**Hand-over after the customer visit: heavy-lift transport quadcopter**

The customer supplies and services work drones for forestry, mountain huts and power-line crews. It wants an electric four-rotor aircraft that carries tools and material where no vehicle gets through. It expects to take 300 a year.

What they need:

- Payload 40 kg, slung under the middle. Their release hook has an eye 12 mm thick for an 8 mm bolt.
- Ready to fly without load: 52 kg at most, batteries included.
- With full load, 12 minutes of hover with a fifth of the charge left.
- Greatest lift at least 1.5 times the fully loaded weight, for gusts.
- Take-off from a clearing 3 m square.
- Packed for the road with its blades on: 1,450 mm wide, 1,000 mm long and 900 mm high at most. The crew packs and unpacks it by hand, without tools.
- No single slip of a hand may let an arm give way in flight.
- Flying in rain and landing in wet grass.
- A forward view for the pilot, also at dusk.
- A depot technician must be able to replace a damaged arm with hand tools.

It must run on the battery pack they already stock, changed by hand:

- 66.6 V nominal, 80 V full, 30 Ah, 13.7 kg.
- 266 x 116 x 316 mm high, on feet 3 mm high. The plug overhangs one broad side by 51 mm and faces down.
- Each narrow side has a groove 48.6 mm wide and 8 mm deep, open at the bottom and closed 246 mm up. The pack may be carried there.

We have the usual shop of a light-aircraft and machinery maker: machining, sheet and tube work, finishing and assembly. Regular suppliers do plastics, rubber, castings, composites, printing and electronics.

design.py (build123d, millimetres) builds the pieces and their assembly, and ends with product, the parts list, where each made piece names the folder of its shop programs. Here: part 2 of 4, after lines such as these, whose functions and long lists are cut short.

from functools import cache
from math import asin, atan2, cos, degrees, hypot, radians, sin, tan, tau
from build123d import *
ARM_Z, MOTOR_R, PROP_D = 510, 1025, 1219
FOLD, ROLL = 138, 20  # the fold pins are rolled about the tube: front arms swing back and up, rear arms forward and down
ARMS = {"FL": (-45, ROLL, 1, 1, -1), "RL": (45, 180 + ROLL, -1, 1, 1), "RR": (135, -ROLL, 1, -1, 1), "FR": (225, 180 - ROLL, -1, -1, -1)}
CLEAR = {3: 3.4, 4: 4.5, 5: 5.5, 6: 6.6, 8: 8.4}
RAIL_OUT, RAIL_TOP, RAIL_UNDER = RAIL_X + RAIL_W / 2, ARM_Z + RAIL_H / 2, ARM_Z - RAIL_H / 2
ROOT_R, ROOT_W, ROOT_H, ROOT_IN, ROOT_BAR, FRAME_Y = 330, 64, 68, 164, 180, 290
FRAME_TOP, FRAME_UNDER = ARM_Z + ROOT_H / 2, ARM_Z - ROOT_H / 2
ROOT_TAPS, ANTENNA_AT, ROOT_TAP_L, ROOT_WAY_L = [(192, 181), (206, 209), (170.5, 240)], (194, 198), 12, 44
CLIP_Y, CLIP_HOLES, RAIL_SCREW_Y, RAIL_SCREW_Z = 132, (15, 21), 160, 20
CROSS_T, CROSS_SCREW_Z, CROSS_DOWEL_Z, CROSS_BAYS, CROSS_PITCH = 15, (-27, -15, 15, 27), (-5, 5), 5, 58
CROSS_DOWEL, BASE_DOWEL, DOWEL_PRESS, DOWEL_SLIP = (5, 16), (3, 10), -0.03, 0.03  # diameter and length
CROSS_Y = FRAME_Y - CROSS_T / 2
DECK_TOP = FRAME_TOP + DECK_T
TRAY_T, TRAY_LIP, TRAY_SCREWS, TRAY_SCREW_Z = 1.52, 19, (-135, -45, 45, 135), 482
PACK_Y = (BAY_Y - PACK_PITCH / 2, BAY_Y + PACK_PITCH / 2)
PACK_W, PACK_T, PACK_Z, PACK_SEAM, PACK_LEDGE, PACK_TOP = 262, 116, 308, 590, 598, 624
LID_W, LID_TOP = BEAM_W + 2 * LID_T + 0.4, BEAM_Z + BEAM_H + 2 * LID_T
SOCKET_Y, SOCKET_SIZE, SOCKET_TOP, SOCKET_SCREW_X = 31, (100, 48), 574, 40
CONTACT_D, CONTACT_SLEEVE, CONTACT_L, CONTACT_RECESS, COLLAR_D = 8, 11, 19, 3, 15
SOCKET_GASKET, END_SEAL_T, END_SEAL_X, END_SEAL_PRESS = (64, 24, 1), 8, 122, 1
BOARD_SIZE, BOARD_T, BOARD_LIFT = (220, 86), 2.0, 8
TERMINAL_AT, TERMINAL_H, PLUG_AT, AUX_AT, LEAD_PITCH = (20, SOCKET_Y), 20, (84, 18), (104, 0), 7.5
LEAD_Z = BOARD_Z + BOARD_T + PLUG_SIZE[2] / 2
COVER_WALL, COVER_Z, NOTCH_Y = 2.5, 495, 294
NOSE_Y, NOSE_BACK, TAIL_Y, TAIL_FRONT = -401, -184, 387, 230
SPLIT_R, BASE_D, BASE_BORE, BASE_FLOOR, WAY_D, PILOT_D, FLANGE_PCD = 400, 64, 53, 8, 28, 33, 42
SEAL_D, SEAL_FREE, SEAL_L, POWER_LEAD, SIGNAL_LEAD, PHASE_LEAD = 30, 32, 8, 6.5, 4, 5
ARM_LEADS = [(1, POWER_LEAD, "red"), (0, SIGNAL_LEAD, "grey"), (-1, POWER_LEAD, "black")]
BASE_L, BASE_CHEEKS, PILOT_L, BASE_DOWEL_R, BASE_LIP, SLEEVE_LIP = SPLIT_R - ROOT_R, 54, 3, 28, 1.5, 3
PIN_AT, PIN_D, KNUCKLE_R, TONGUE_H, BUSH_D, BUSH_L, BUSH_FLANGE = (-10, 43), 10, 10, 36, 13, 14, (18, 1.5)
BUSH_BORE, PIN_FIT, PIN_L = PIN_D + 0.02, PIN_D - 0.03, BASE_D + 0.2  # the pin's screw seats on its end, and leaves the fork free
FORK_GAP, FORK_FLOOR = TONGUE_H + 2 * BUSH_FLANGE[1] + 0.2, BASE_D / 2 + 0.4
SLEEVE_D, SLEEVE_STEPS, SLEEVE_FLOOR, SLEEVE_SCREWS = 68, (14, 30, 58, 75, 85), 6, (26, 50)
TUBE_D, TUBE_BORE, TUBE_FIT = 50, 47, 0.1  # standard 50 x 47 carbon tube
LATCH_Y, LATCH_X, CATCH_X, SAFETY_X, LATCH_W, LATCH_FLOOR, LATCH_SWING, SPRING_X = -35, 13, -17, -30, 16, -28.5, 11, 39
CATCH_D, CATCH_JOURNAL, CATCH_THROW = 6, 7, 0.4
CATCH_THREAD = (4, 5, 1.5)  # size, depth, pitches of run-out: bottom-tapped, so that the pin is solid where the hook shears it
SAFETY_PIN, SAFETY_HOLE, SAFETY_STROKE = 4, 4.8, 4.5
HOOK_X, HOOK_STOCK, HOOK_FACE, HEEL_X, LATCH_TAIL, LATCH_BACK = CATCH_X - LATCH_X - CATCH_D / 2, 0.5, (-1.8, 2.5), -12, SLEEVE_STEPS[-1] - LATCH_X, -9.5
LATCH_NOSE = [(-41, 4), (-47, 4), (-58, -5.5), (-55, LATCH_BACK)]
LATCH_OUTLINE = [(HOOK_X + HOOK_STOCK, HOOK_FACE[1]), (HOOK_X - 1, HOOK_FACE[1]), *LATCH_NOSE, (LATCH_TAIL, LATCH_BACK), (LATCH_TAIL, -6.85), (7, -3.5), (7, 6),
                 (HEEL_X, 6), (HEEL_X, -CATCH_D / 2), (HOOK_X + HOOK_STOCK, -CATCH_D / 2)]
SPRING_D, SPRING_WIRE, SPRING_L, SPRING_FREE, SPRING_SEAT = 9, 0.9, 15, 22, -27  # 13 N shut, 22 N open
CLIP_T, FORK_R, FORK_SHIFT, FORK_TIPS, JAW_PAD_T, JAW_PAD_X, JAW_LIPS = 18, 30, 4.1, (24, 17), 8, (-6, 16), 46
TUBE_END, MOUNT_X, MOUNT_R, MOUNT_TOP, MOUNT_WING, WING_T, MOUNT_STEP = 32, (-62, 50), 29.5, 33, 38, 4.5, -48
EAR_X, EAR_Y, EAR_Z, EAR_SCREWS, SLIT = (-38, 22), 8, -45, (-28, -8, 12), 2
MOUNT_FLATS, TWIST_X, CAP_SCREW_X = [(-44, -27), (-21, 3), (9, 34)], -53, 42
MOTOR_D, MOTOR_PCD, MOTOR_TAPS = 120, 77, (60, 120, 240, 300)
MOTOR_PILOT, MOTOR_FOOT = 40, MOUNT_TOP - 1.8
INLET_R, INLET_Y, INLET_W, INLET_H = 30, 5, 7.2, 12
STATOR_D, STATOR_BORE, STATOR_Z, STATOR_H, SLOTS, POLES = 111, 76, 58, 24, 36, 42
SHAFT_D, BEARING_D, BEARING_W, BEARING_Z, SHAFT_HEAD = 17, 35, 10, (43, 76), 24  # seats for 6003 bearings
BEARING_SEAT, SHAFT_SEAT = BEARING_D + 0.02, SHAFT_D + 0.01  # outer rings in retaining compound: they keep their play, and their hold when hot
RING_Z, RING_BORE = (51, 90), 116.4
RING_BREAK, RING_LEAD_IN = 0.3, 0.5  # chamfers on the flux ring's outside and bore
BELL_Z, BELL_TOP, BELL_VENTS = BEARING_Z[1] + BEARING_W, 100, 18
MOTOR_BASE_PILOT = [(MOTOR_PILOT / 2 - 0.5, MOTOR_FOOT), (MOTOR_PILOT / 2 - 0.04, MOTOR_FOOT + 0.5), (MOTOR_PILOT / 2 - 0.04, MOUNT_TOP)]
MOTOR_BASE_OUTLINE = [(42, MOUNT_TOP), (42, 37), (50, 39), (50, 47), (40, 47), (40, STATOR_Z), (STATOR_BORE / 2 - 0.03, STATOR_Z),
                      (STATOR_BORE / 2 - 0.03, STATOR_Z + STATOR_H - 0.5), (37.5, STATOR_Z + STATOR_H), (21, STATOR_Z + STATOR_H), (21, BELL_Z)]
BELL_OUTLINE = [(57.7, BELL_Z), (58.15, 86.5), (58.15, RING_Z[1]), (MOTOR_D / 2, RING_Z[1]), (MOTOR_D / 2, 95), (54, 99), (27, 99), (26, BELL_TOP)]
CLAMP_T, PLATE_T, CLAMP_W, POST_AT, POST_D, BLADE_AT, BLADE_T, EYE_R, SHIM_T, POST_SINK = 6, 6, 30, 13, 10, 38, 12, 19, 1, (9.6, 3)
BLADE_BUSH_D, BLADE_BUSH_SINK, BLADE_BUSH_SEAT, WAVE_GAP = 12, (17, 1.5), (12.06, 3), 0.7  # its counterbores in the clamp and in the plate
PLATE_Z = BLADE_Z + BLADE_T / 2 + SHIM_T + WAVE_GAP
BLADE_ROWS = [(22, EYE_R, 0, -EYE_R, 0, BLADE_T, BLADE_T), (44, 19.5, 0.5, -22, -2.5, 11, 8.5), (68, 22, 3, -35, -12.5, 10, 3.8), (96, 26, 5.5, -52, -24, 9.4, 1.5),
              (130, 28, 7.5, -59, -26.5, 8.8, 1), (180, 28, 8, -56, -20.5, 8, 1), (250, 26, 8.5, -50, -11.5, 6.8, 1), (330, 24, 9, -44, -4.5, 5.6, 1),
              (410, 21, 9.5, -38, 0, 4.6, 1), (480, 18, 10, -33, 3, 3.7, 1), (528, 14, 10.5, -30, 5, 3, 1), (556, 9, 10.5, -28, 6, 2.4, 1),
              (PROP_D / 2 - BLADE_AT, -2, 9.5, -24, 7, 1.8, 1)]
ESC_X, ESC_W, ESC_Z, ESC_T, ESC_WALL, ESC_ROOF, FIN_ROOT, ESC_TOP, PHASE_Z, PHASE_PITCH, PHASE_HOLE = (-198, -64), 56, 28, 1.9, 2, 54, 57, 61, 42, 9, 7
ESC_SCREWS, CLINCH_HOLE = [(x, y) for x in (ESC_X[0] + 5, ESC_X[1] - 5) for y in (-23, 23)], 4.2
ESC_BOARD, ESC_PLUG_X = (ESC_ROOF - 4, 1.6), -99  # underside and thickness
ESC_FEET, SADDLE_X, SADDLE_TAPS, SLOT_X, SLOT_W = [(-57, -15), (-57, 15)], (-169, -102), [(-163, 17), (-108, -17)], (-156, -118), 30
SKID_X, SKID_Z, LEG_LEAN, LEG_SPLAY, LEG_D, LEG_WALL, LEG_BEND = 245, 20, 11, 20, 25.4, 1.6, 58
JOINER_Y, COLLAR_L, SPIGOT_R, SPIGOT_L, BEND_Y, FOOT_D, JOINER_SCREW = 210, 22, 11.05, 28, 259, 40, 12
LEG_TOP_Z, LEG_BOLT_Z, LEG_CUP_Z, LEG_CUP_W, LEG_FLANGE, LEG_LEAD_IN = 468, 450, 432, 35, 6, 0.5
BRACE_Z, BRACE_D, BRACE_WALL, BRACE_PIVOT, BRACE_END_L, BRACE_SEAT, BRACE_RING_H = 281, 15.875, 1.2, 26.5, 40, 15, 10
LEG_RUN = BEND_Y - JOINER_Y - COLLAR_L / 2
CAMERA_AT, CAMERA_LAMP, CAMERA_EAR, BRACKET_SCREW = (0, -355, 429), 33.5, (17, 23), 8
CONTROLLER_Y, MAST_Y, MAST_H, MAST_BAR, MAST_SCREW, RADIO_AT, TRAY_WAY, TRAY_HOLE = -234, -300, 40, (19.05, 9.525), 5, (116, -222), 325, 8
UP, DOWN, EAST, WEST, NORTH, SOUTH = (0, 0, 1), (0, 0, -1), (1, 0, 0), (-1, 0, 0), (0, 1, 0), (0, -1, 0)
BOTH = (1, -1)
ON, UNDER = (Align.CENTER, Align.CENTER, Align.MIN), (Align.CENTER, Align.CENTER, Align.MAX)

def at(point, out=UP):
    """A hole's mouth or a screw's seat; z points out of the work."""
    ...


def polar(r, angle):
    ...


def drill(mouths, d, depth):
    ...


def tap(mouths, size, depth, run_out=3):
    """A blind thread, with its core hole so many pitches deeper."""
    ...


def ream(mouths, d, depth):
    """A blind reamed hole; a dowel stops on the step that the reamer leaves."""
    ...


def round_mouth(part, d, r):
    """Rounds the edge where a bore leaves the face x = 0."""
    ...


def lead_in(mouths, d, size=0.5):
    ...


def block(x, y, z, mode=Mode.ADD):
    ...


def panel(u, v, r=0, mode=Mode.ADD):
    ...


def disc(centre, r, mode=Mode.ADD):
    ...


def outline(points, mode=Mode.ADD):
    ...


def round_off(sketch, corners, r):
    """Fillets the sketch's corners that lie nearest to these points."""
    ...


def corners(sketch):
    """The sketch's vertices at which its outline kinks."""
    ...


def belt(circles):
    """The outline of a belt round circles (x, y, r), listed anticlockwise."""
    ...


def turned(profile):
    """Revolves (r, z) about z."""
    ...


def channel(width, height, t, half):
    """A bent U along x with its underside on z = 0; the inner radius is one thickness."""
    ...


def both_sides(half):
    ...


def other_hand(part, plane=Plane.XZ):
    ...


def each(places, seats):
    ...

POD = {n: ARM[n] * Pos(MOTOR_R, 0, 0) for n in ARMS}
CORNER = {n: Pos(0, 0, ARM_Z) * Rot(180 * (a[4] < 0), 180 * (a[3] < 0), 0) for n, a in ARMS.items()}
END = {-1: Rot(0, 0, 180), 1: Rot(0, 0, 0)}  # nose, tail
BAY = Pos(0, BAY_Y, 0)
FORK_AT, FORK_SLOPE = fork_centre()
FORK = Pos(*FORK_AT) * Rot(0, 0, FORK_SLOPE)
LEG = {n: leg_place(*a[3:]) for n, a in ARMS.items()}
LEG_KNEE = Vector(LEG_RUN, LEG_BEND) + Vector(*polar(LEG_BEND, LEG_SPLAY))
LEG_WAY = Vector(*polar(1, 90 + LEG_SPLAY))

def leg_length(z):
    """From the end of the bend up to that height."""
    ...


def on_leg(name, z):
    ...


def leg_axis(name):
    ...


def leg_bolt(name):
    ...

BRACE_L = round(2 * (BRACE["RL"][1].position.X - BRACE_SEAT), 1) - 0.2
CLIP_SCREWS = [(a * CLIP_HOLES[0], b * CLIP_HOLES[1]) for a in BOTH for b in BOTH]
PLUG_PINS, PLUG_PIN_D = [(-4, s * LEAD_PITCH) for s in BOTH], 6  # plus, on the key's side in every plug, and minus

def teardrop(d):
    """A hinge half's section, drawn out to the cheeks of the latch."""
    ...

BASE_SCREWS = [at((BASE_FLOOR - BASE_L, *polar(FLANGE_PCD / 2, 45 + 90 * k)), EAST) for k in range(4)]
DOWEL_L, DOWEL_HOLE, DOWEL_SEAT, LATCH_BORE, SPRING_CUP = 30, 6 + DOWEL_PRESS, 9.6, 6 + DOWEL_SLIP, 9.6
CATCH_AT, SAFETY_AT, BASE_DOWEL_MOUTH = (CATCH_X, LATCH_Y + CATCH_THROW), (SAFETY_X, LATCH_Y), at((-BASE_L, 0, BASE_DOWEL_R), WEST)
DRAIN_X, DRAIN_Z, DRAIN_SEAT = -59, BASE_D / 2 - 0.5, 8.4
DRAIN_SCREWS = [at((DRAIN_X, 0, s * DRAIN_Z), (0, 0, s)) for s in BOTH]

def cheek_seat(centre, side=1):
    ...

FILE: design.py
def latch_cheeks(centre, d):
    """The seat and hole of a pin, and the slot between its cheeks."""
    cheek_seat(centre)
    drill([at((*centre, 40))], d, 80)
    block((-BASE_L, SLEEVE_STEPS[-1]), (LATCH_FLOOR, -50), (-LATCH_W / 2 - 0.1, LATCH_W / 2 + 0.1), Mode.SUBTRACT)


def make_hinge_base():
    with BuildPart() as base:
        with BuildSketch(Plane.YZ):
            Circle(BASE_D / 2)
        extrude(amount=-BASE_L)
        with BuildSketch(Plane.YZ):
            belt(teardrop(BASE_D))
        extrude(amount=-BASE_CHEEKS)
        with BuildSketch():
            panel((2 * PIN_AT[0], 0), (0, PIN_AT[1]))
            disc(PIN_AT, KNUCKLE_R)
        extrude(amount=BASE_D / 2, both=True)
        with Locations(at((-BASE_L, 0, 0), WEST)):
            Cylinder(PILOT_D / 2 - 0.03, PILOT_L, align=ON)
        block((2 * PIN_AT[0], 0), (FORK_FLOOR, 60), (-FORK_GAP / 2, FORK_GAP / 2), Mode.SUBTRACT)
        face = at((0, 0, 0), EAST)
        drill([face], BASE_BORE, BASE_L - BASE_FLOOR)
        round_mouth(base, BASE_BORE, BASE_LIP)
        drill([face], WAY_D, BASE_L + PILOT_L)
        drill([at((-BASE_L - PILOT_L, 0, 0), WEST)], SEAL_D, SEAL_L)
        drill(BASE_SCREWS, CLEAR[6], BASE_FLOOR)
        drill([at((*PIN_AT, BASE_D / 2))], PIN_D, BASE_D)
        lead_in([at((*PIN_AT, BASE_D / 2))], PIN_D)
        ream([BASE_DOWEL_MOUTH], BASE_DOWEL[0] + DOWEL_SLIP, BASE_DOWEL[1] / 2 + 0.5)
        latch_cheeks(CATCH_AT, CATCH_JOURNAL)
        cheek_seat(CATCH_AT, -1)
        cheek_seat(SAFETY_AT)
        drill([at((*SAFETY_AT, DOWEL_L / 2))], 6, DOWEL_L / 2)
        drill([seat * Pos(0, 0, 2) for seat in DRAIN_SCREWS], DRAIN_SEAT, 2)
        drill(DRAIN_SCREWS, 4, 7)
    return base.part


SLEEVE_FLAT, SLEEVE_SEAT, SLEEVE_WAY = SLEEVE_D / 2 - 2.5, 11, 44
SLEEVE_TAPS = [at((x, SLEEVE_FLAT, 0), NORTH) for x in SLEEVE_SCREWS]
SLEEVE_CONE = (SLEEVE_D / 2, 30)


def make_hinge_sleeve():
    web, cheeks, barrel, cone, end = SLEEVE_STEPS
    with BuildPart() as sleeve:
        with BuildSketch():
            outline([(0, 0), (0, SLEEVE_CONE[0]), (barrel, SLEEVE_CONE[0]), (cone, SLEEVE_CONE[1]), (cone, 28), (end, 28), (end, 0)])
        revolve(axis=Axis.X)
        with BuildSketch(Plane.YZ):
            belt(teardrop(SLEEVE_D))
        extrude(amount=cheeks)
        with BuildSketch(Plane.YZ) as section:
            Circle(SLEEVE_D / 2)
            panel((0, PIN_AT[1] + KNUCKLE_R), (-TONGUE_H / 2, TONGUE_H / 2))
            round_off(section, [(28.5, s * TONGUE_H / 2) for s in BOTH], 10)
        extrude(amount=web)
        with BuildSketch():
            panel((PIN_AT[0], 0), (PIN_AT[1] - KNUCKLE_R, PIN_AT[1] + KNUCKLE_R))
            disc(PIN_AT, KNUCKLE_R)
        extrude(amount=TONGUE_H / 2, both=True)
        mouth = at((end, 0, 0), EAST)
        drill([mouth], TUBE_D + TUBE_FIT, end - SLEEVE_FLOOR)
        drill([mouth], SLEEVE_WAY, end)
        round_mouth(sleeve, SLEEVE_WAY, SLEEVE_LIP)
        lead_in([mouth], TUBE_D + TUBE_FIT)
        drill([at((*PIN_AT, TONGUE_H / 2))], BUSH_D, TONGUE_H)
        with BuildSketch(Plane.XZ.offset(-SLEEVE_FLAT)):
            SlotCenterPoint((sum(SLEEVE_SCREWS) / 2, 0), (SLEEVE_SCREWS[1], 0), SLEEVE_SEAT)
        extrude(amount=-5, mode=Mode.SUBTRACT)
        drill(SLEEVE_TAPS, 5, 9)
        latch_cheeks((LATCH_X, LATCH_Y), DOWEL_HOLE)
        drill([at((SPRING_X, LATCH_FLOOR, 0), SOUTH)], SPRING_CUP, SPRING_SEAT - LATCH_FLOOR)
    return sleeve.part


HINGE_PIN_OUTLINE = [(4.5, -PIN_L), (PIN_FIT / 2, 0.5 - PIN_L), (PIN_FIT / 2, 0), (7.5, 0), (7.5, 2.2), (6.7, 3)]
BUSH_OUTLINE = [(BUSH_D / 2 - 0.4, -BUSH_L), (BUSH_D / 2 + 0.02, 1 - BUSH_L), (BUSH_D / 2 + 0.02, 0), (BUSH_FLANGE[0] / 2, 0), (BUSH_FLANGE[0] / 2, BUSH_FLANGE[1] - 0.5),
                (BUSH_FLANGE[0] / 2 - 0.5, BUSH_FLANGE[1])]


def solid_of(profile, bore=0):
    """Closes an outside profile on the axis or on a bore."""
    return [(bore / 2, profile[0][1]), *profile, (bore / 2, profile[-1][1])]


def make_hinge_pin():
    with BuildPart() as pin:
        turned(solid_of(HINGE_PIN_OUTLINE))
        tap([at((0, 0, HINGE_PIN_OUTLINE[0][1]), DOWN)], 6, 13)
    return pin.part


def make_hinge_bush():
    with BuildPart() as bush:
        turned(solid_of(BUSH_OUTLINE, BUSH_BORE))
    return bush.part


CATCH_END, CATCH_WAIST, CATCH_SLOT = 0.2 - DOWEL_L / 2, LATCH_W / 2 + 0.3, (1.6, 1.4)
CATCH_OUTLINE = [(CATCH_JOURNAL / 2 - 0.5, CATCH_END), (CATCH_JOURNAL / 2 - 0.01, CATCH_END + 0.5), (CATCH_JOURNAL / 2 - 0.01, DOWEL_L / 2), (4.5, DOWEL_L / 2), (4.5, DOWEL_L / 2 + 3)]


def make_catch_pin():
    """Its waist is eccentric: turned by the slot until the hook has no play, it is locked by the screw in its other end."""
    with BuildPart() as pin:
        turned(solid_of(CATCH_OUTLINE))
        with BuildSketch():
            Circle(CATCH_JOURNAL)
            disc((0, -CATCH_THROW), CATCH_D / 2, Mode.SUBTRACT)
        extrude(amount=CATCH_WAIST, both=True, mode=Mode.SUBTRACT)
        tap([at((0, 0, CATCH_END), DOWN)], *CATCH_THREAD)
        with Locations((0, 0, CATCH_OUTLINE[-1][1])):
            Box(DOWEL_SEAT, *CATCH_SLOT, align=UNDER, mode=Mode.SUBTRACT)
    return pin.part


PLUNGER_THREAD, PLUNGER_H = (DOWEL_L - LATCH_W) / 2 - 0.3, 7


def make_safety_plunger():
    with BuildPart() as body:
        with BuildSketch():
            RegularPolygon(4, 6, major_radius=False)
        extrude(amount=PLUNGER_H)
        Cylinder(3, PLUNGER_THREAD, align=UNDER)
        drill([at((0, 0, SAFETY_STROKE))], SAFETY_PIN + 0.1, 20)
        drill([at((0, 0, PLUNGER_H))], 2.6, PLUNGER_H)
    return body.part


def make_safety_pin():
    """Springs into the hole in the latch's nose, which it finds only when the hook is home. Pulled and turned, it rests open."""
    r, tip = SAFETY_PIN / 2, -PLUNGER_THREAD - SAFETY_STROKE + 0.2
    with BuildPart() as pin:
        turned(solid_of([(r - 0.5, tip), (r, tip + 0.5), (r, 0), (1.25, 0), (1.25, PLUNGER_H), (4, PLUNGER_H), (3.5, PLUNGER_H + 5), (5.5, PLUNGER_H + 7), (5.5, PLUNGER_H + 9)]))
    return pin.part


LATCH_PIVOT, LATCH_SAFETY, LATCH_CUP = at((0, 0, LATCH_W / 2)), at((SAFETY_X - LATCH_X, 0, LATCH_W / 2)), at((SPRING_X - LATCH_X, 0, 0), NORTH)
LATCH_CUP_DEPTH = LATCH_Y - SPRING_SEAT + SPRING_L


def latch_casting():
    """Turns about its origin. While the arm is folded, the heel rests on the floor of the sleeve's slot and keeps the spring seated."""
    with BuildPart() as latch:
        with BuildSketch() as side:
            outline(LATCH_OUTLINE)
            round_off(side, [(7, 6)], 6.5)
            round_off(side, [(7, -3.5), (HEEL_X, -3)], 2.45)
            round_off(side, [(HOOK_X, -3), (HEEL_X, 6)], 1.2)
            round_off(side, [*LATCH_NOSE[1:], (LATCH_TAIL, LATCH_BACK)], 2)
        extrude(amount=LATCH_W / 2, both=True)
        drill([LATCH_CUP], SPRING_CUP, LATCH_CUP_DEPTH)
    return latch.part


def make_arm_latch():
    """Pivot and hook are ground to each other. The hook's face is square to the pull, so load can't open it."""
    with BuildPart() as latch:
        add(latch_casting())
        block((HOOK_X, HOOK_X + 1), HOOK_FACE, (-LATCH_W, LATCH_W), Mode.SUBTRACT)
        drill([LATCH_PIVOT], LATCH_BORE, LATCH_W)
        drill([LATCH_SAFETY], SAFETY_HOLE, LATCH_W)
    return latch.part


def sleeve_of(outer, inner, length):
    with BuildPart() as tube:
        with BuildSketch():
            Circle(outer / 2)
            Circle(inner / 2, mode=Mode.SUBTRACT)
        extrude(amount=length)
    return tube.part


def make_latch_spring():
    return sleeve_of(SPRING_D, SPRING_D - 2 * SPRING_WIRE, SPRING_L)


def arm_tube(roll):
    """In the pod's coordinates. Its holes at the hinge are rolled with the hinge: one wall's serve a front arm, the other's a rear arm."""
    hinge = SPLIT_R - MOTOR_R
    with BuildPart() as tube:
        with BuildSketch(Plane.YZ.offset(hinge + SLEEVE_FLOOR)):
            Circle(TUBE_D / 2)
            Circle(TUBE_BORE / 2, mode=Mode.SUBTRACT)
        extrude(amount=TUBE_END - hinge - SLEEVE_FLOOR)
        chamfer(tube.edges().filter_by(GeomType.CIRCLE).group_by(SortBy.RADIUS)[-1], 0.7)
        drill([Pos(hinge, 0, 0) * Rot(roll, 0, 0) * p for p in SLEEVE_TAPS], 5.1, 2 * SLEEVE_FLAT)
        drill([at((TWIST_X, MOUNT_R, 0), NORTH)], 4.1, 10)
        cable_slot(12, 30)
    return tube.part


def cable_slot(z0, z1):
    with BuildSketch(Plane.XY.offset(z0)) as slot:
        panel(SLOT_X, (-SLOT_W / 2, SLOT_W / 2), 8)
    extrude(slot.sketch, z1 - z0, mode=Mode.SUBTRACT)


def make_slot_grommet():
    """Keeps the leads off the edges of tube, saddle and controller floor."""
    top, size = ESC_Z + ESC_T, (SLOT_X[1] - SLOT_X[0], SLOT_W)
    with BuildPart() as liner:
        for lip, height in ((0, -15), (1.5, 1)):
            with BuildSketch(Plane.XY.offset(top)):
                with Locations((sum(SLOT_X) / 2, 0)):
                    RectangleRounded(size[0] + 2 * lip, size[1] + 2 * lip, 8 + lip)
                    RectangleRounded(size[0] - 2, size[1] - 2, 7, mode=Mode.SUBTRACT)
            extrude(amount=height)
        drill([at((SLOT_X[1], 0, 0), EAST)], TUBE_BORE - 2, size[0])
    return liner.part


def make_left_arm_tube():
    return arm_tube(ROLL)


def make_right_arm_tube():
    return arm_tube(-ROLL)


def fork_mouth(centre, r, lips, mode=Mode.SUBTRACT):
    """Room for the tube, which crosses it at a slant: a half round, and the way in."""
    with Locations(centre):
        Circle(r, mode=mode)
        Rectangle(60, 2 * lips, align=(Align.MIN, Align.CENTER), mode=mode)


CLIP_FOOT = (4.5, 21, 31)  # thickness, half width, half height
CLIP_WEB, CLIP_BAY_R, CLIP_ROOT_R = 2.5, 1.5, 1.25  # web, corners of the bays, and roots of rim and ribs on web and foot
CLIP_HOLLOW = (44, 9, 2)  # length, width and depth
CLIP_SLEEVE, CLIP_HOLE = (8, 5.3, 4.35), 8.2  # the screws also hold the rail to its tenon, so they are drawn tight on steel


@cache
def clip_side():
    x, z = FORK_AT
    with BuildSketch() as side:
        outline([(2, -24), (x - 14, z - 37), (x + FORK_TIPS[0], z - 37), (x + FORK_TIPS[0], z), (x + FORK_TIPS[1], z), (x + FORK_TIPS[1], z + 44), (x - 18, z + 44), (2, CLIP_FOOT[2] - 4)])
        round_off(side, [(x - 14, z - 37), (x - 18, z + 44)], 14)
        fork_mouth(FORK * Pos(FORK_SHIFT, 0), FORK_R, FORK_R)
    return side.sketch


@cache
def clip_pockets():
    """The bays between the rim and the lattice of ribs, on each face."""
    slope = degrees(atan2(FORK_AT[1], FORK_AT[0] - 12))
    with BuildSketch() as bays:
        add(clip_side())
        offset(amount=-2.4, kind=Kind.INTERSECTION)
        panel((0, CLIP_FOOT[0] + 0.3), (-50, 50), mode=Mode.SUBTRACT)
        with Locations(Pos(0, -3) * Rot(0, 0, slope)):
            Rectangle(400, 2.2, mode=Mode.SUBTRACT)
        with Locations(*[(22 + 18 * k, 0) for k in range(4)]):
            Rectangle(2.2, 400, mode=Mode.SUBTRACT)
        fillet(corners(bays), CLIP_BAY_R)
    return bays.sketch.faces()


def clip_hollow():
    """Cores the foot out from its back, where web and rib stand on it."""
    with BuildPart() as hollow:
        with BuildSketch(Plane.YZ):
            SlotOverall(*CLIP_HOLLOW[:2])
        extrude(amount=CLIP_HOLLOW[2], taper=10)
        fillet(hollow.faces().sort_by(Axis.X)[-1].edges(), CLIP_ROOT_R)
    return hollow.part


def make_arm_clip():
    """Stands on the rail's outer face; drawn in x and y with its thickness along z."""
    t, half, high = CLIP_FOOT
    with BuildPart() as clip:
        extrude(clip_side(), CLIP_T / 2, both=True, taper=1)
        with BuildSketch(Plane.XZ):
            outline([(0, -half), (t - 0.3, -half), (t, 0), (t - 0.3, half), (0, half)])
        extrude(amount=high, both=True)
        with BuildSketch(Plane.YZ):
            panel((-60, 60), (-half, half))
            outline(both_sides([(high - 0.4, -half), (high, 0), (high - 0.4, half)]), Mode.SUBTRACT)
        extrude(amount=t, mode=Mode.SUBTRACT)
        flanks = clip.faces().filter_by(Plane.XY).sort_by(SortBy.AREA)[-2:]
        fillet([flank.edges().sort_by(Axis.X)[0] for flank in flanks], CLIP_ROOT_R)
        mouth = CLIP_T / 2 + CLIP_ROOT_R
        for s in BOTH:
            extrude([Pos(0, 0, s * mouth) * bay for bay in clip_pockets()], mouth - CLIP_WEB / 2, dir=(0, 0, -s), taper=1, mode=Mode.SUBTRACT)
        floors = clip.faces().filter_by(Plane.XY).filter_by_position(Axis.Z, -CLIP_WEB, CLIP_WEB)
        fillet(floors.edges(), CLIP_ROOT_R)
        add(clip_hollow(), mode=Mode.SUBTRACT)
        drill([at((t, z, y), EAST) for y, z in CLIP_SCREWS], CLIP_HOLE, t)
    return clip.part


def make_jaw_pad():
    """About the stowed tube's centre. The tube snaps in behind the lips of two of them."""
    with BuildPart() as pad:
        with BuildSketch() as side:
            fork_mouth(Pos(FORK_SHIFT, 0), FORK_R, FORK_R, Mode.ADD)
            panel(JAW_PAD_X, (0, 2 * FORK_R), mode=Mode.INTERSECT)
            fork_mouth(Pos(0, 0), TUBE_D / 2 + 0.8, JAW_LIPS / 2)
            round_off(side, [(JAW_PAD_X[1], JAW_LIPS / 2)], 3)
        extrude(amount=JAW_PAD_T / 2, both=True)
    return pad.part


# ---------------------------------------------------------------- motor pod
def cradle(r, half, top):
    """The section of a ring on the tube, with a block on its back."""
    Circle(r)
    panel((-half, half), (0, top))
    Circle((TUBE_D + TUBE_FIT) / 2, mode=Mode.SUBTRACT)


@cache
def mount_section():
    with BuildSketch() as section:
        panel((-MOUNT_WING, MOUNT_WING), (MOUNT_TOP - WING_T, MOUNT_TOP))
        panel((-EAR_Y, EAR_Y), (EAR_Z, 0), 2)
        cradle(MOUNT_R, 20, MOUNT_TOP)
    return section.sketch


MOUNT_HOLES = [polar(MOTOR_PCD / 2, a) for a in MOTOR_TAPS]
EAR_MOUTHS = [at((x, EAR_Y, EAR_Z + 6.5), NORTH) for x in EAR_SCREWS]
MOUNT_SIDE_TAPS = [(TWIST_X, 1, 4), (CAP_SCREW_X, 1, 3), (CAP_SCREW_X, -1, 3)]


def make_motor_mount():
    x0, x1 = MOUNT_X
    with BuildPart() as mount:
        extrude(Plane.YZ.offset(x0) * mount_section(), x1 - x0)
        with BuildSketch(Plane.XY.offset(MOUNT_TOP - WING_T)):
            panel(MOUNT_X, (-MOUNT_WING, MOUNT_WING))
            outline([(x, s * y) for s in BOTH for x, y in [(x0, 21), (-28, MOUNT_WING), (28, MOUNT_WING), (x1, 21)][::s]], Mode.SUBTRACT)
        extrude(amount=5, mode=Mode.SUBTRACT)
        block((x0, MOUNT_STEP), (-MOUNT_WING, MOUNT_WING), (ESC_Z, MOUNT_TOP), Mode.SUBTRACT)
        with BuildSketch(Plane.XZ):
            for span in ((x0 - 10, EAR_X[0]), (EAR_X[1], x1 + 10)):
                panel(span, (EAR_Z - 10, -MOUNT_R - 1), 6.5)
        extrude(amount=EAR_Y, both=True, mode=Mode.SUBTRACT)
        for span in MOUNT_FLATS:
            for s in BOTH:
                block(span, (s * (MOUNT_R - 2), s * MOUNT_R), (-12, 12), Mode.SUBTRACT)
        block(MOUNT_X, (-SLIT / 2, SLIT / 2), (EAR_Z, -20), Mode.SUBTRACT)
        drill(EAR_MOUTHS, 4, 2 * EAR_Y)
        drill(EAR_MOUTHS, CLEAR[4], EAR_Y)
        drill([at((x, y, MOUNT_TOP)) for x, y in MOUNT_HOLES], CLEAR[4], 5)
        drill([at((0, 0, MOUNT_TOP))], MOTOR_PILOT, MOUNT_TOP - MOTOR_FOOT + 0.2)
        drill([at((x, y, ESC_Z)) for x, y in ESC_FEET], 4, 11)
        for x, s, d in MOUNT_SIDE_TAPS:
            drill([at((x, s * MOUNT_R, 0), (0, s, 0))], d, 8)
    return mount.part


BEARING_SHOULDER, LEAD_WAY_H, SPOKES = 31, 20, 6
MOTOR_BASE_BORE = [(BEARING_D / 2 + 0.5, BELL_Z), (BEARING_SEAT / 2, BELL_Z - 0.5), (BEARING_SEAT / 2, BEARING_Z[1]), (BEARING_SHOULDER / 2, BEARING_Z[1]),
                   (BEARING_SHOULDER / 2, BEARING_Z[0] + BEARING_W), (BEARING_SEAT / 2, BEARING_Z[0] + BEARING_W), (BEARING_SEAT / 2, BEARING_Z[0]), (18.5, BEARING_Z[0] - 1), (18.5, MOTOR_FOOT)]


def make_motor_base():
    with BuildPart() as base:
        turned(MOTOR_BASE_PILOT + MOTOR_BASE_OUTLINE + MOTOR_BASE_BORE)
        with BuildSketch(Plane.XY.offset(MOUNT_TOP)):  # cooling air passes between six spokes
            with PolarLocations(0, SPOKES):
                SlotArc(Edge.make_circle(28.5, start_angle=18, end_angle=42), 13.6)
        extrude(amount=60, mode=Mode.SUBTRACT)
        with BuildSketch(Plane.XY.offset(MOUNT_TOP)):  # two vents in the foot let the air into each way, and the rain out
            with PolarLocations(INLET_R, SPOKES, start_angle=180 / SPOKES):
                for s in BOTH:
                    panel((0, MOTOR_D / 2), (s * INLET_Y - INLET_W / 2, s * INLET_Y + INLET_W / 2))
        extrude(amount=INLET_H, mode=Mode.SUBTRACT)
        with BuildSketch(Plane.XY.offset(MOUNT_TOP)):  # way out for the phase leads
            panel((-70, -40.5), (-13, 13), 6.5)
        extrude(amount=LEAD_WAY_H, mode=Mode.SUBTRACT)
        tap([at((x, y, MOUNT_TOP), DOWN) for x, y in MOUNT_HOLES], 4, 9)
    return base.part


def make_stator_core():
    with BuildPart() as core:
        with BuildSketch(Plane.XY.offset(STATOR_Z)):
            Circle(42)
            with PolarLocations(48, SLOTS):
                Rectangle(13, 3.6)
            with PolarLocations(STATOR_D / 2 - 1.1, SLOTS):
                Rectangle(2, 7.4)
            Circle(STATOR_BORE / 2, mode=Mode.SUBTRACT)
        extrude(amount=STATOR_H)
    return core.part


def make_stator_winding():
    with BuildPart() as winding:
        with PolarLocations(47.8, SLOTS):
            with Locations((0, 0, STATOR_Z + STATOR_H / 2)):
                Box(11, 7, STATOR_H + 8)
                Box(11, 3.6, STATOR_H, mode=Mode.SUBTRACT)
        with BuildSketch(Plane.XY.offset(STATOR_Z - 6)):
            Circle(47)
            Circle(42.6, mode=Mode.SUBTRACT)
        extrude(amount=3)
    return winding.part


def chamfered(r, span, size):
    """The profile of a round face with a chamfer at each end; a negative size opens a bore."""
    return [(r - size, span[0]), (r, span[0] + abs(size)), (r, span[1] - abs(size)), (r - size, span[1])]


RING_OUTSIDE, RING_INSIDE = chamfered(MOTOR_D / 2, RING_Z, RING_BREAK), chamfered(RING_BORE / 2, RING_Z, -RING_LEAD_IN)


def make_flux_ring():
    with BuildPart() as ring:
        turned(RING_OUTSIDE + RING_INSIDE[::-1])
    return ring.part


def make_magnet_set():
    """Arc magnets in their spacing comb."""
    outer = RING_BORE / 2 - 0.05
    with BuildPart() as magnets:
        with BuildSketch(Plane.XY.offset(STATOR_Z)):
            Circle(outer)
            Circle(STATOR_D / 2 + 0.5, mode=Mode.SUBTRACT)
        extrude(amount=STATOR_H)
        with PolarLocations(outer - 1.5, POLES):
            with Locations((0, 0, STATOR_Z)):
                Box(2.2, 1.4, STATOR_H, align=ON, mode=Mode.SUBTRACT)
    return magnets.part


POSTS = [(a * POST_AT, b * POST_AT) for a in BOTH for b in BOTH]
BELL_BORE, BELL_HUB, BELL_RIM, BELL_WEB, BELL_CEILING = SHAFT_SEAT - 0.05, (10.5, 24), 55.5, BELL_Z + 2, 96
VENT_R, VENT_SIZE, VENT_FLOOR = 55, (12, 5.2), 93


def make_rotor_bell():
    with BuildPart() as bell:
        turned(solid_of(BELL_OUTLINE, BELL_BORE))
        with BuildSketch(Plane.XY.offset(BELL_Z)):
            Circle(BELL_RIM)
            Circle(BELL_HUB[0], mode=Mode.SUBTRACT)
        extrude(amount=BELL_WEB - BELL_Z, mode=Mode.SUBTRACT)
        with BuildSketch(Plane.XY.offset(BELL_Z)):
            Circle(BELL_RIM)
            Circle(BELL_HUB[1], mode=Mode.SUBTRACT)
        extrude(amount=BELL_CEILING - BELL_Z, mode=Mode.SUBTRACT)
        with BuildSketch(Plane.XY.offset(VENT_FLOOR)):  # the vents throw the cooling air out
            with PolarLocations(VENT_R, BELL_VENTS):
                SlotOverall(*VENT_SIZE, rotation=90)
        extrude(amount=8, mode=Mode.SUBTRACT)
        drill([at((x, y, BELL_TOP)) for x, y in POSTS], 5, 13)
    return bell.part


SHAFT_OUTLINE = [(SHAFT_D / 2 - 0.5, BEARING_Z[0] + 0.3), (SHAFT_SEAT / 2, BEARING_Z[0] + 1.3), (SHAFT_SEAT / 2, BELL_TOP), (SHAFT_HEAD / 2 - 0.02, BELL_TOP),
                 (SHAFT_HEAD / 2 - 0.02, BELL_TOP + 3.5), (SHAFT_HEAD / 2 - 0.5, BELL_TOP + 4)]
RETAINER_OUTLINE = [(10.5, BEARING_Z[0] - 3), (11, BEARING_Z[0] - 2.5), (11, BEARING_Z[0])]
SPACER_OUTLINE, SPACER_BORE = [(10.5, BEARING_Z[0] + BEARING_W), (10.5, BEARING_Z[1])], SHAFT_D + 0.2


def make_rotor_shaft():
    """Its head carries the lift and centres the blade clamp."""
    with BuildPart() as shaft:
        turned(solid_of(SHAFT_OUTLINE))
        tap([at((0, 0, SHAFT_OUTLINE[0][1]), DOWN)], 6, 15)
    return shaft.part


def make_bearing_spacer():
    with BuildPart() as spacer:
        turned(solid_of(SPACER_OUTLINE, SPACER_BORE))
    return spacer.part


def make_shaft_retainer():
    with BuildPart() as retainer:
        turned(solid_of(RETAINER_OUTLINE, CLEAR[6]))
    return retainer.part


def clamp_plate(z, thickness):
    with BuildSketch(Plane.XY.offset(z)) as plan:
        belt([(BLADE_AT, 0, CLAMP_W / 2), *((x, y, 7) for x, y in [POSTS[0], POSTS[2]]), (-BLADE_AT, 0, CLAMP_W / 2), *((x, y, 7) for x, y in [POSTS[3], POSTS[1]])])
    extrude(plan.sketch, thickness)


def make_blade_clamp():
    with BuildPart() as clamp:
        clamp_plate(BELL_TOP, CLAMP_T)
        with Locations(*[(x, y, BELL_TOP) for x, y in POSTS]):
            Cylinder(POST_D / 2, PLATE_Z - BELL_TOP, align=ON)
        drill([at((x, y, PLATE_Z)) for x, y in POSTS], CLEAR[5], PLATE_Z - BELL_TOP)
        drill([at((0, 0, BELL_TOP + CLAMP_T))], SHAFT_HEAD, CLAMP_T)
        for size in ((BLADE_BUSH_D, CLAMP_T), BLADE_BUSH_SINK):
            drill([at((s * BLADE_AT, 0, BELL_TOP), DOWN) for s in BOTH], *size)
    return clamp.part

def make_clamp_plate():
    top = PLATE_Z + PLATE_T
    with BuildPart() as plate:
        clamp_plate(PLATE_Z, PLATE_T)
        drill([at((x, y, top)) for x, y in POSTS], CLEAR[5], PLATE_T)
        drill([at((x, y, top)) for x, y in POSTS], *POST_SINK)
        drill([at((s * BLADE_AT, 0, top)) for s in BOTH], CLEAR[6], PLATE_T)
        drill([at((s * BLADE_AT, 0, PLATE_Z), DOWN) for s in BOTH], *BLADE_BUSH_SEAT)
        drill([at((0, 0, top))], 18, PLATE_T)
    return plate.part


BLADE_BUSH_R, BLADE_BUSH_Z, BLADE_BUSH_TAP = BLADE_BUSH_D / 2 + 0.015, (BELL_TOP + BLADE_BUSH_SINK[1], PLATE_Z + BLADE_BUSH_SEAT[1]), 11
BLADE_BUSH_OUTLINE = [(8, BLADE_BUSH_Z[0] - 2), (8, BLADE_BUSH_Z[0]), (BLADE_BUSH_R, BLADE_BUSH_Z[0]), (BLADE_BUSH_R, BLADE_BUSH_Z[1] - 0.6), (BLADE_BUSH_R - 0.3, BLADE_BUSH_Z[1])]


def make_blade_bush():
    """The blade's pivot: a plain shank, seated in clamp and plate, takes the 4.8 kN pull in double shear.
    The bolt draws the plate tight on its end. Its flange is shut in over the bell, so it stays even without the bolt."""
    with BuildPart() as bush:
        turned(solid_of(BLADE_BUSH_OUTLINE))
        tap([at((0, 0, BLADE_BUSH_Z[1]))], 6, BLADE_BUSH_TAP)
    return bush.part


CAMBER = 0.06  # of the chord: a rotor lifts 235 N at 2100 rpm and 13 N m, and 430 N at 2800 rpm and 24 N m
CHORD = (0, 0.04, 0.12, 0.3, 0.5, 0.75, 1)  # from the leading edge
FULLNESS = (0, 0.52, 0.86, 1, 0.8, 0.38, 0)


def aerofoil(row, side):
    """Points of a blade section's upper (1) or lower (-1) face, or of its mean line (0)."""
    x, y0, z0, y1, z1, thick, edge = row
    camber = CAMBER * (y0 - y1) * (1 - edge / thick)
    points = []
    for c, full in zip(CHORD, FULLNESS):
        y = y0 + (y1 - y0) * c - max(side, 0) * edge * 0.02 * (1 - 2 * c)
        points.append((x, y, z0 + (z1 - z0) * c + 4 * camber * c * (1 - c) + side * (edge + (thick - edge) * full) / 2))
    return points


def blade_section(row):
    upper, lower = aerofoil(row, 1), aerofoil(row, -1)
    faces = [Edge.make_spline(side, parameters=list(CHORD)) for side in (upper, lower)]
    return Wire([faces[0], Edge.make_line(upper[-1], lower[-1]), faces[1], Edge.make_line(lower[0], upper[0])])


@cache
def make_blade_ccw():
    """Solid from root to tip. Turns about its bush; the leading edge is +y."""
    with BuildPart() as blade:
        add(Solid.make_loft([blade_section(row) for row in BLADE_ROWS]))
        with BuildSketch(Plane.YZ):
            outline(both_sides([(EYE_R, -BLADE_T / 2), (EYE_R - 0.02 * BLADE_T, BLADE_T / 2)]))
        extrude(amount=BLADE_ROWS[0][0])
        Cone(EYE_R, EYE_R - 0.02 * BLADE_T, BLADE_T)
        Cylinder(BLADE_BUSH_D / 2 + 0.07, BLADE_T, mode=Mode.SUBTRACT)
    return blade.part


def make_blade_cw():
    return other_hand(make_blade_ccw())


@cache
def saddle_section():
    with BuildSketch() as section:
        cradle(27.5, 22, ESC_Z)
    return section.sketch


def make_controller_saddle():
    x0, x1 = SADDLE_X
    with BuildPart() as saddle:
        extrude(Plane.YZ.offset(x0) * saddle_section(), x1 - x0)
        with BuildSketch(Plane.XZ):
            panel((x0 + 13, x1 - 13), (-50, 4), 16)
        extrude(amount=30, both=True, mode=Mode.SUBTRACT)
        cable_slot(12, ESC_Z)
        tap([at((x, y, ESC_Z)) for x, y in SADDLE_TAPS], 3, 7)
    return saddle.part


def make_controller_floor():
    with BuildPart() as floor:
        with BuildSketch(Plane.XY.offset(ESC_Z)):
            panel(ESC_X, (-ESC_W / 2, ESC_W / 2), 4)
            panel((ESC_X[1] - 10, -50.5), (-21, 21), 3)
            for points, d in ((ESC_SCREWS, CLINCH_HOLE), (SADDLE_TAPS, CLEAR[3]), (ESC_FEET, CLEAR[4])):
                for point in points:
                    disc(point, d / 2, Mode.SUBTRACT)
        extrude(amount=ESC_T)
        cable_slot(ESC_Z, ESC_Z + ESC_T)
    return floor.part


PHASE_HOLES = [at((ESC_X[1], k * PHASE_PITCH, PHASE_Z), EAST) for k in (-1, 0, 1)]


def make_controller_case():
    """The controller's heat sink. It is screwed on from above, once its leads are plugged in."""
    (x0, x1), low, half = ESC_X, ESC_Z + ESC_T, ESC_W / 2
    with BuildPart() as case:
        with BuildSketch(Plane.XY.offset(low)):
            panel(ESC_X, (-half, half), 4)
        extrude(amount=FIN_ROOT - low)
        with BuildSketch(Plane.XY.offset(FIN_ROOT)):
            for k in range(-3, 4):
                panel((x0 + 10, x0 + 68), (7.5 * k - 1.2, 7.5 * k + 1.2))
            for span in ((x0 + 74, x0 + 98), (x0 + 104, x1 - 10)):
                panel(span, (2 - half, half - 2), 4)
        extrude(amount=ESC_TOP - FIN_ROOT)
        with BuildSketch(Plane.XY.offset(low)) as room:
            panel((x0 + ESC_WALL, x1 - ESC_WALL), (ESC_WALL - half, half - ESC_WALL))
            for x, y in ESC_SCREWS:
                panel((x - 4, x + 4), (y - 4, y + 4), mode=Mode.SUBTRACT)
            fillet(room.vertices(), 3.3)
        extrude(amount=ESC_ROOF - low, mode=Mode.SUBTRACT)
        drill([at((x, y, FIN_ROOT)) for x, y in ESC_SCREWS], CLEAR[3], FIN_ROOT - low)
        drill(PHASE_HOLES, PHASE_HOLE, 3)
    return case.part


def make_controller_board():
    """Switching transistors against the heat sink, capacitors and terminals underneath."""
    middle, top = sum(ESC_X) / 2, sum(ESC_BOARD)
    with BuildPart() as board:
        with Locations((middle, 0, top)):
            Box(112, 48, ESC_BOARD[1], align=UNDER)
            with GridLocations(16, 15, 6, 3):
                Box(11.5, 10, ESC_ROOF - top, align=ON)
        with Locations(*[at((ESC_X[0] + 13, y, top - 7.6), EAST) for y in (-15, 0, 15)]):
            Cylinder(6.25, 22, align=ON)
        block((-84, -77), (-12, 12), (PHASE_Z - 4, top - 1))
    return board.part


CAP_OUTLINE = [(10.2, 13), (22, 13), (27.5, 6), (28.5, 0), (24.8, 0), (24.6, -15), (24.1, -16), (22.5, -16), (22.3, 0), (22.2, 7), (20, 10.5), (10.2, 10.5)]
CAP_HOLES, CAP_HOLE = [at((s * 26, 0, CAP_SCREW_X - MOUNT_X[1]), (s, 0, 0)) for s in BOTH], 3.1  # for the tips of the two screws in the mount


def cap_moulding():
    """z points outward along the arm, -y down."""
    with BuildPart() as cap:
        turned(CAP_OUTLINE)
        with BuildSketch():
            panel((-8, 8), (-41, -26), 3)
        extrude(amount=4, taper=2)
        with BuildSketch():
            with PolarLocations(25.8, 6, start_angle=30):
                Rectangle(5, 3.6)
        extrude(amount=13, taper=2)
    return cap.part


def make_end_cap():
    with BuildPart() as cap:
        add(cap_moulding())
        drill(CAP_HOLES, CAP_HOLE, 5)
    return cap.part


def make_arm_lamp():
    with BuildPart() as lamp:
        turned([(0, 2), (10.1, 2), (10.1, 13), (13.5, 13), (13.5, 15), (9, 15), (7, 17.5), (0, 18.5)])
    return lamp.part


# ---------------------------------------------------------------- landing gear
def leg_tube(d, wall, start, end):
    """A tube round the leg's bend, from start on the lower straight to end on the upper one."""
    with BuildPart() as tube:
        with BuildLine() as path:
            Line((start, 0), (LEG_RUN, 0))
            CenterArc((LEG_RUN, LEG_BEND), LEG_BEND, -90, 90 + LEG_SPLAY)
            Line(LEG_KNEE, LEG_KNEE + LEG_WAY * end)
        with BuildSketch(Plane.YZ.offset(start)):
            Circle(d / 2)
            if wall < d / 2:
                Circle(d / 2 - wall, mode=Mode.SUBTRACT)
        sweep(path=path.line)
    return tube.part


LEG_BOLT_HOLE, LEG_JOINER_HOLE = 5.2, at((JOINER_SCREW, LEG_D / 2, 0), NORTH)


@cache
def make_leg_a():
    """Rear left and front right."""
    with BuildPart() as leg:
        add(leg_tube(LEG_D, LEG_WALL, 0, leg_length(LEG_TOP_Z)))
        chamfer([edge for end in leg.faces().filter_by(GeomType.PLANE) for edge in end.outer_wire().edges()], LEG_LEAD_IN)
        drill([LEG["RL"].inverse() * leg_bolt("RL")], LEG_BOLT_HOLE, LEG_CUP_W)
        drill([LEG_JOINER_HOLE], CLEAR[4], 5)
    return leg.part


def make_leg_b():
    return other_hand(make_leg_a(), Plane.XY)


FOOT_SPAN = (LEG_RUN - 3, 10)


def make_foot():
    return leg_tube(FOOT_D, (FOOT_D - LEG_D) / 2, *FOOT_SPAN)


SKID_HALF = JOINER_Y - COLLAR_L / 2
SKID_HOLES = [at((s * (SKID_HALF - JOINER_SCREW), LEG_D / 2, 0), NORTH) for s in BOTH]


def make_skid():
    with BuildPart() as skid:
        with BuildSketch(Plane.YZ):
            Circle(LEG_D / 2)
            Circle(LEG_D / 2 - LEG_WALL, mode=Mode.SUBTRACT)
        extrude(amount=SKID_HALF, both=True)
        drill(SKID_HOLES, CLEAR[4], 5)
    return skid.part


JOINER_HALF = [(17, COLLAR_L / 2 - 1), (16, COLLAR_L / 2), (SPIGOT_R, COLLAR_L / 2), (SPIGOT_R, COLLAR_L / 2 + SPIGOT_L - 1), (10.2, COLLAR_L / 2 + SPIGOT_L)]
JOINER_OUTLINE, JOINER_BORE = [(r, -z) for r, z in JOINER_HALF[::-1]] + JOINER_HALF, 13
JOINER_TAPS = [at((0, SPIGOT_R, s * (COLLAR_L / 2 + JOINER_SCREW)), NORTH) for s in BOTH]


def make_skid_joiner():
    with BuildPart() as joiner:
        turned(solid_of(JOINER_OUTLINE, JOINER_BORE))
        drill(JOINER_TAPS, 4, 6)
    return joiner.part


LEG_SEAT, LEG_SOCKET = at(on_leg("RL", LEG_TOP_Z), leg_axis("RL")), LEG_D + 0.1


@cache
def make_leg_socket_a():
    """Under the rear left arm root, in the aircraft's coordinates."""
    top, low = ((p.X, p.Y) for p in (on_leg("RL", LEG_TOP_Z), on_leg("RL", LEG_CUP_Z)))
    with BuildPart() as socket:
        with BuildSketch(Plane.XY.offset(FRAME_UNDER)):
            belt([(*top, LEG_CUP_W / 2 + 1), *((x, y, 7) for x, y in ROOT_TAPS)])
        extrude(amount=-LEG_FLANGE)
        with BuildSketch(Plane.XY.offset(FRAME_UNDER)):
            belt([(*top, LEG_CUP_W / 2), (*low, LEG_CUP_W / 2)])
        extrude(amount=LEG_CUP_Z - FRAME_UNDER)
        drill([LEG_SEAT], LEG_SOCKET, 60)
        drill([leg_bolt("RL")], LEG_BOLT_HOLE, LEG_CUP_W)
        drill([at((x, y, FRAME_UNDER)) for x, y in ROOT_TAPS], CLEAR[5], LEG_FLANGE)
        drill([at((*ANTENNA_AT, FRAME_UNDER))], 6, LEG_FLANGE)
    return socket.part


def make_leg_socket_b():
    return other_hand(make_leg_socket_a())


BRACE_EAR, BRACE_LUG, BRACE_SLIT, BRACE_SOCKET = (6, 21), 6, 3.4, 16
BRACE_CLAMP_MOUTHS = [at((-BRACE_EAR[0], BRACE_EAR[1], 0), WEST), at((BRACE_PIVOT, BRACE_LUG / 2, 0), NORTH)]


def make_brace_clamp():
    with BuildPart() as clamp:
        with BuildSketch() as plan:
            Circle(16)
            panel((0, BRACE_PIVOT + 5), (-BRACE_LUG / 2, BRACE_LUG / 2))
            panel((-BRACE_EAR[0], BRACE_EAR[0]), (0, BRACE_EAR[1] + 4.5))
            round_off(plan, [p for s in BOTH for p in ((15.7, s * 3), (s * 6, 14.8))], 2.5)
            Circle(LEG_D / 2, mode=Mode.SUBTRACT)
            panel((-BRACE_SLIT / 2, BRACE_SLIT / 2), (0, 30), mode=Mode.SUBTRACT)
        extrude(amount=BRACE_RING_H / 2, both=True)
        drill(BRACE_CLAMP_MOUTHS[:1], 4, 2 * BRACE_EAR[0])
        drill(BRACE_CLAMP_MOUTHS, CLEAR[4], BRACE_LUG)
    return clamp.part


BRACE_END_OUTLINE, BRACE_FORK = [(10, 0), (10, BRACE_END_L - 1), (9, BRACE_END_L)], (7.5, 12.5)
BRACE_PIN = at((BRACE_FORK[0], 0, 5.5), EAST)


def make_brace_end():
    flat, depth = BRACE_FORK
    with BuildPart() as end:
        turned(solid_of(BRACE_END_OUTLINE))
        drill([at((0, 0, BRACE_END_L))], BRACE_SOCKET, BRACE_END_L - BRACE_SEAT)
        for span in ((-11, -flat), (-BRACE_LUG / 2 - 0.05, BRACE_LUG / 2 + 0.05), (flat, 11)):
            block(span, (-11, 11), (0, depth), Mode.SUBTRACT)
        drill([BRACE_PIN], 4, 2 * flat)
        drill([BRACE_PIN], CLEAR[4], flat)
    return end.part


def make_brace():
    return sleeve_of(BRACE_D, BRACE_D - 2 * BRACE_WALL, BRACE_L)


# ---------------------------------------------------------------- avionics
BRACKET_EYE = COVER_Z - TRAY_T - CAMERA_AT[2] - CAMERA_EAR[1]
BRACKET_W, BRACKET_H, BRACKET_HALF = 2 * (CAMERA_EAR[0] + TRAY_T), round(BRACKET_EYE + 4.5), 13


def make_camera_bracket():
    """Lies on its back here, with x fore and aft."""
    with BuildPart() as bracket:
        channel(BRACKET_W, BRACKET_H, TRAY_T, BRACKET_HALF)
        drill([at((s * BRACKET_SCREW, 0, TRAY_T)) for s in BOTH], CLEAR[3], TRAY_T)
        drill([at((0, s * BRACKET_W / 2, BRACKET_EYE), (0, s, 0)) for s in BOTH], CLEAR[3], TRAY_T)
    return bracket.part


LENSES = [(-CAMERA_LAMP, 0), (0, -3), (CAMERA_LAMP, 0)]


def make_camera():
    with BuildPart() as camera:
        with BuildSketch(Plane.XZ):
            belt([(CAMERA_LAMP, 0, 13.5), (0, 0, 20), (-CAMERA_LAMP, 0, 13.5), (0, -0.5, 20)])
        extrude(amount=15, both=True)
        block((-CAMERA_EAR[0], CAMERA_EAR[0]), (-10, 10), (0, CAMERA_EAR[1] + 5))
        with Locations(*[at((x, -15, z), SOUTH) for x, z in LENSES]):
            Cylinder(11.5, 3, align=ON)
        drill([at((x, -18, z), SOUTH) for x, z in LENSES], 17, 2)
        drill([at((s * CAMERA_EAR[0], 0, CAMERA_EAR[1]), (s, 0, 0)) for s in BOTH], 3, 8)
    return camera.part


def make_camera_lens():
    with BuildPart() as lens:
        turned([(0, 0), (8.5, 0), (8.5, 2), (5, 3.2), (0, 3.6)])
    return lens.part


def make_post_antenna():
    with BuildPart() as antenna:
        turned([(0, -9), (4, -9), (4, 0), (10, 0), (13, 4), (13, 14), (10, 17), (10, 74), (9, 75), (0, 75)])
    return antenna.part


def make_whip_antenna():
    with BuildPart() as antenna:
        turned([(0, -6), (3, -6), (3, 0), (4.5, 0), (4.5, 18), (2.6, 24), (2.2, 131), (0, 132)])
    return antenna.part


MAST_TAPS = [at((s * MAST_SCREW, 0, z), out) for z, out in ((0, DOWN), (MAST_H, UP)) for s in BOTH]
COMPASS_SEATS = [at((s * MAST_SCREW, 0, 2)) for s in BOTH]


def make_compass_mast():
    """Two screws at each end keep the compass in line with the aircraft."""
    with BuildPart() as mast:
        Box(*MAST_BAR, MAST_H, align=ON)
        tap(MAST_TAPS, 4, 10)
    return mast.part


def make_compass():
    with BuildPart() as compass:
        turned([(0, 0), (24, 0), (24, 8), (19, 13), (0, 13)])
        drill([seat * Pos(0, 0, 11) for seat in COMPASS_SEATS], 8.2, 11)
        drill(COMPASS_SEATS, CLEAR[4], 2)
    return compass.part


def module(size, fins=0):
    """A bought unit in its case, with a socket strip on each of two sides."""
    with BuildPart() as unit:
        with BuildSketch():
            RectangleRounded(*size[:2], 4)
        extrude(amount=size[2])
        chamfer(unit.edges().group_by(Axis.Z)[-1], 1.5)
        with Locations((0, 0, size[2] / 2)):
            Box(size[0] + 6, size[1] / 2, 6)
        if fins:
            with Locations((0, 0, size[2])):
                with GridLocations(1, (size[1] - 8) / fins, 1, fins):
                    Box(size[0], 3, 8, mode=Mode.SUBTRACT)
    return unit.part


CONTROLLER_SIZE, RADIO_SIZE, CONVERTER_SIZE, CONVERTER_Y, PAD_T = (72, 54, 20), (46, 38, 14), (74, 50, 24), 262, 4


def make_damping_pad():
    with BuildPart() as pad:
        with BuildSketch():
            RectangleRounded(*CONTROLLER_SIZE[:2], 4)
            RectangleRounded(CONTROLLER_SIZE[0] - 24, CONTROLLER_SIZE[1] - 24, 4, mode=Mode.SUBTRACT)
        extrude(amount=PAD_T)
    return pad.part


def plug(length, width, height, pins=()):
    """A keyed socket on the board with its plug in it; the leads leave toward +x."""
    with BuildPart() as pair:
        with BuildSketch(Plane.YZ) as section:
            panel((-width / 2, width / 2), (0, height))
            chamfer(section.vertices().group_by(Axis.X)[-1].sort_by(Axis.Y)[-1], height / 4)
        extrude(amount=length / 2, both=True)
        block((-0.5, 0.5), (-width, width), (height - 1, height), Mode.SUBTRACT)
        for pin in pins:
            with Locations(pin):
                Cylinder(PLUG_PIN_D / 2 - 0.1, BOARD_T + 1.5, align=UNDER)
    return pair.part


def make_terminal():
    with BuildPart() as terminal:
        turned(solid_of([(CONTACT_D / 2 - 0.1, -BOARD_T - 1), (CONTACT_D / 2 - 0.1, 0), (CONTACT_SLEEVE / 2, 0), (CONTACT_SLEEVE / 2, TERMINAL_H)]))
        drill([at((0, 0, TERMINAL_H))], CONTACT_D + 0.03, TERMINAL_H - 3)
        lead_in([at((0, 0, TERMINAL_H))], CONTACT_D + 0.03)
    return terminal.part


# ---------------------------------------------------------------- standard parts
HEADS = {"ISO4762": {3: (5.5, 3), 4: (7, 4), 5: (8.5, 5), 6: (10, 6), 8: (13, 8)},
         "ISO7380": {3: (5.7, 1.65), 4: (7.6, 2.2), 5: (9.5, 2.75), 6: (10.5, 3.3), 8: (14, 4.4)},
         "TAPPING": {2.9: (5.5, 2.4), 4.8: (9.1, 4)}}
KEYS = {"ISO4762": {3: 2.5, 4: 3, 5: 4, 6: 5, 8: 6}, "ISO7380": {3: 2, 4: 2.5, 5: 3, 6: 4, 8: 5}}
LOCK_NUTS = {3: (5.5, 2.4, 5.2, 4), 4: (7, 3.2, 6.6, 5), 5: (8, 4.7, 7.5, 6.2), 8: (13, 6.8, 12.2, 9.2)}
WASHER_M4 = (9, 4.3, 0.8)


@cache
def screw(name):
    standard, size = name.split()
    d, length = map(float, size.lstrip("M").split("x"))
    across, high = HEADS[standard][d]
    crown = [(across / 2, high)] if standard == "ISO4762" else [(across / 2, high * 0.3), (across * 0.3, high)]
    tip = [(d / 10, -length), (d / 2, 0.8 * d - length)] if standard == "TAPPING" else [(d / 2, -length)]
    with BuildPart() as part:
        turned([(0, -length), *tip, (d / 2, 0), (across / 2, 0), *crown, (0, high)])
        if standard in KEYS:
            with BuildSketch(Plane.XY.offset(high)):
                RegularPolygon(KEYS[standard][d] / 2, 6, major_radius=False)
            extrude(amount=-0.55 * high, mode=Mode.SUBTRACT)
    return part.part


def lock_nut(d):
    flats, hexagon, collar, high = LOCK_NUTS[d]
    with BuildPart() as nut:
        with BuildSketch():
            RegularPolygon(flats / 2, 6, major_radius=False)
        extrude(amount=hexagon)
        Cylinder(collar / 2, high, align=ON)
        Cylinder(d / 2, high, align=ON, mode=Mode.SUBTRACT)
    return nut.part


def grommet(bore, hole, wall, lip=0.4):
    """Its lip rides through the hole and springs out behind the wall."""
    r = hole / 2
    with BuildPart() as ring:
        turned(solid_of([(r - 0.2, -wall - 1.5), (r + lip, -wall - 0.3), (r + lip, -wall), (r, -wall), (r, 0), (r + 2 * lip, 0), (r + 2 * lip, 1.2)], bore))
    return ring.part


def make_lead_seal():
    """Squeezed into the hinge base, it grips the three leads, so that folding draws on their coil and not on the plug."""
    with BuildPart() as seal:
        with BuildSketch(Plane.YZ):
            Circle(SEAL_FREE / 2)
            for k, d, _ in ARM_LEADS:
                disc((0, k * LEAD_PITCH), d / 2, Mode.SUBTRACT)
        extrude(amount=SEAL_L)
    return seal.part


def dowel(d, length):
    with BuildPart() as pin:
        Cylinder(d / 2, length, align=ON)
        chamfer(pin.edges().filter_by(GeomType.CIRCLE), d / 10)
    return pin.part


def make_clinch_nut():
    with BuildPart() as nut:
        turned(solid_of([(CLINCH_HOLE / 2, -0.9), (CLINCH_HOLE / 2, 0), (3.15, 0), (3.15, 1.5)], 3))
    return nut.part


# ---------------------------------------------------------------- fasteners: the standard's name, and each one's seat
GUIDE = [Pos(0, y, RAIL_TOP) * Rot(0, 0, turn) for y in PACK_Y for turn in (0, 180)]
PACK_LATCH = [Pos(0, y, DECK_TOP) * END[end] * Pos(0, PACK_T / 2, 0) for y, end in zip(PACK_Y, END)]
SOCKET = [BAY * END[end] * Pos(0, SOCKET_Y, LID_TOP) for end in END]
WINDOW = [Pos(0, NOSE_Y, COVER_Z), Pos(0, TAIL_Y, COVER_Z) * Rot(0, 0, 180)]
CAMERA = Pos(*CAMERA_AT)
BRACKET = Pos(0, CAMERA_AT[1], COVER_Z - TRAY_T) * Rot(180, 0, 0) * Rot(0, 0, 90)
MAST = Pos(0, MAST_Y, DECK_TOP)
END_SEAL = [BAY * turn * Location(Plane((END_SEAL_X, 0, LEAD_Z), NORTH, EAST)) for turn in END.values()]
JOINER = {n: LEG[n] * Pos(-COLLAR_L / 2, 0, 0) * Rot(0, 90, 0) for n in ARMS}
CAP = {n: POD[n] * Location(Plane((MOUNT_X[1], 0, 0), NORTH, EAST)) for n in ARMS}
CLIP = {n: Location(Plane((a[3] * RAIL_OUT, -a[4] * CLIP_Y, ARM_Z), (a[3], 0, 0), (0, a[3] * a[4], 0))) for n, a in ARMS.items()}  # at the other end from its arm
SCREWS = {
    "Clip screw": ("ISO7380 M5x20", each(CLIP, [at((CLIP_SLEEVE[2], z, y), EAST) for y, z in CLIP_SCREWS])),
    "Rail screw": ("ISO7380 M5x16", each(CORNER, [at((RAIL_OUT, RAIL_SCREW_Y, s * RAIL_SCREW_Z), EAST) for s in BOTH])),
    "Cross screw": ("ISO4762 M6x30", each(CORNER, [at((ROOT_BAR, CROSS_Y, z), EAST) for z in CROSS_SCREW_Z])),
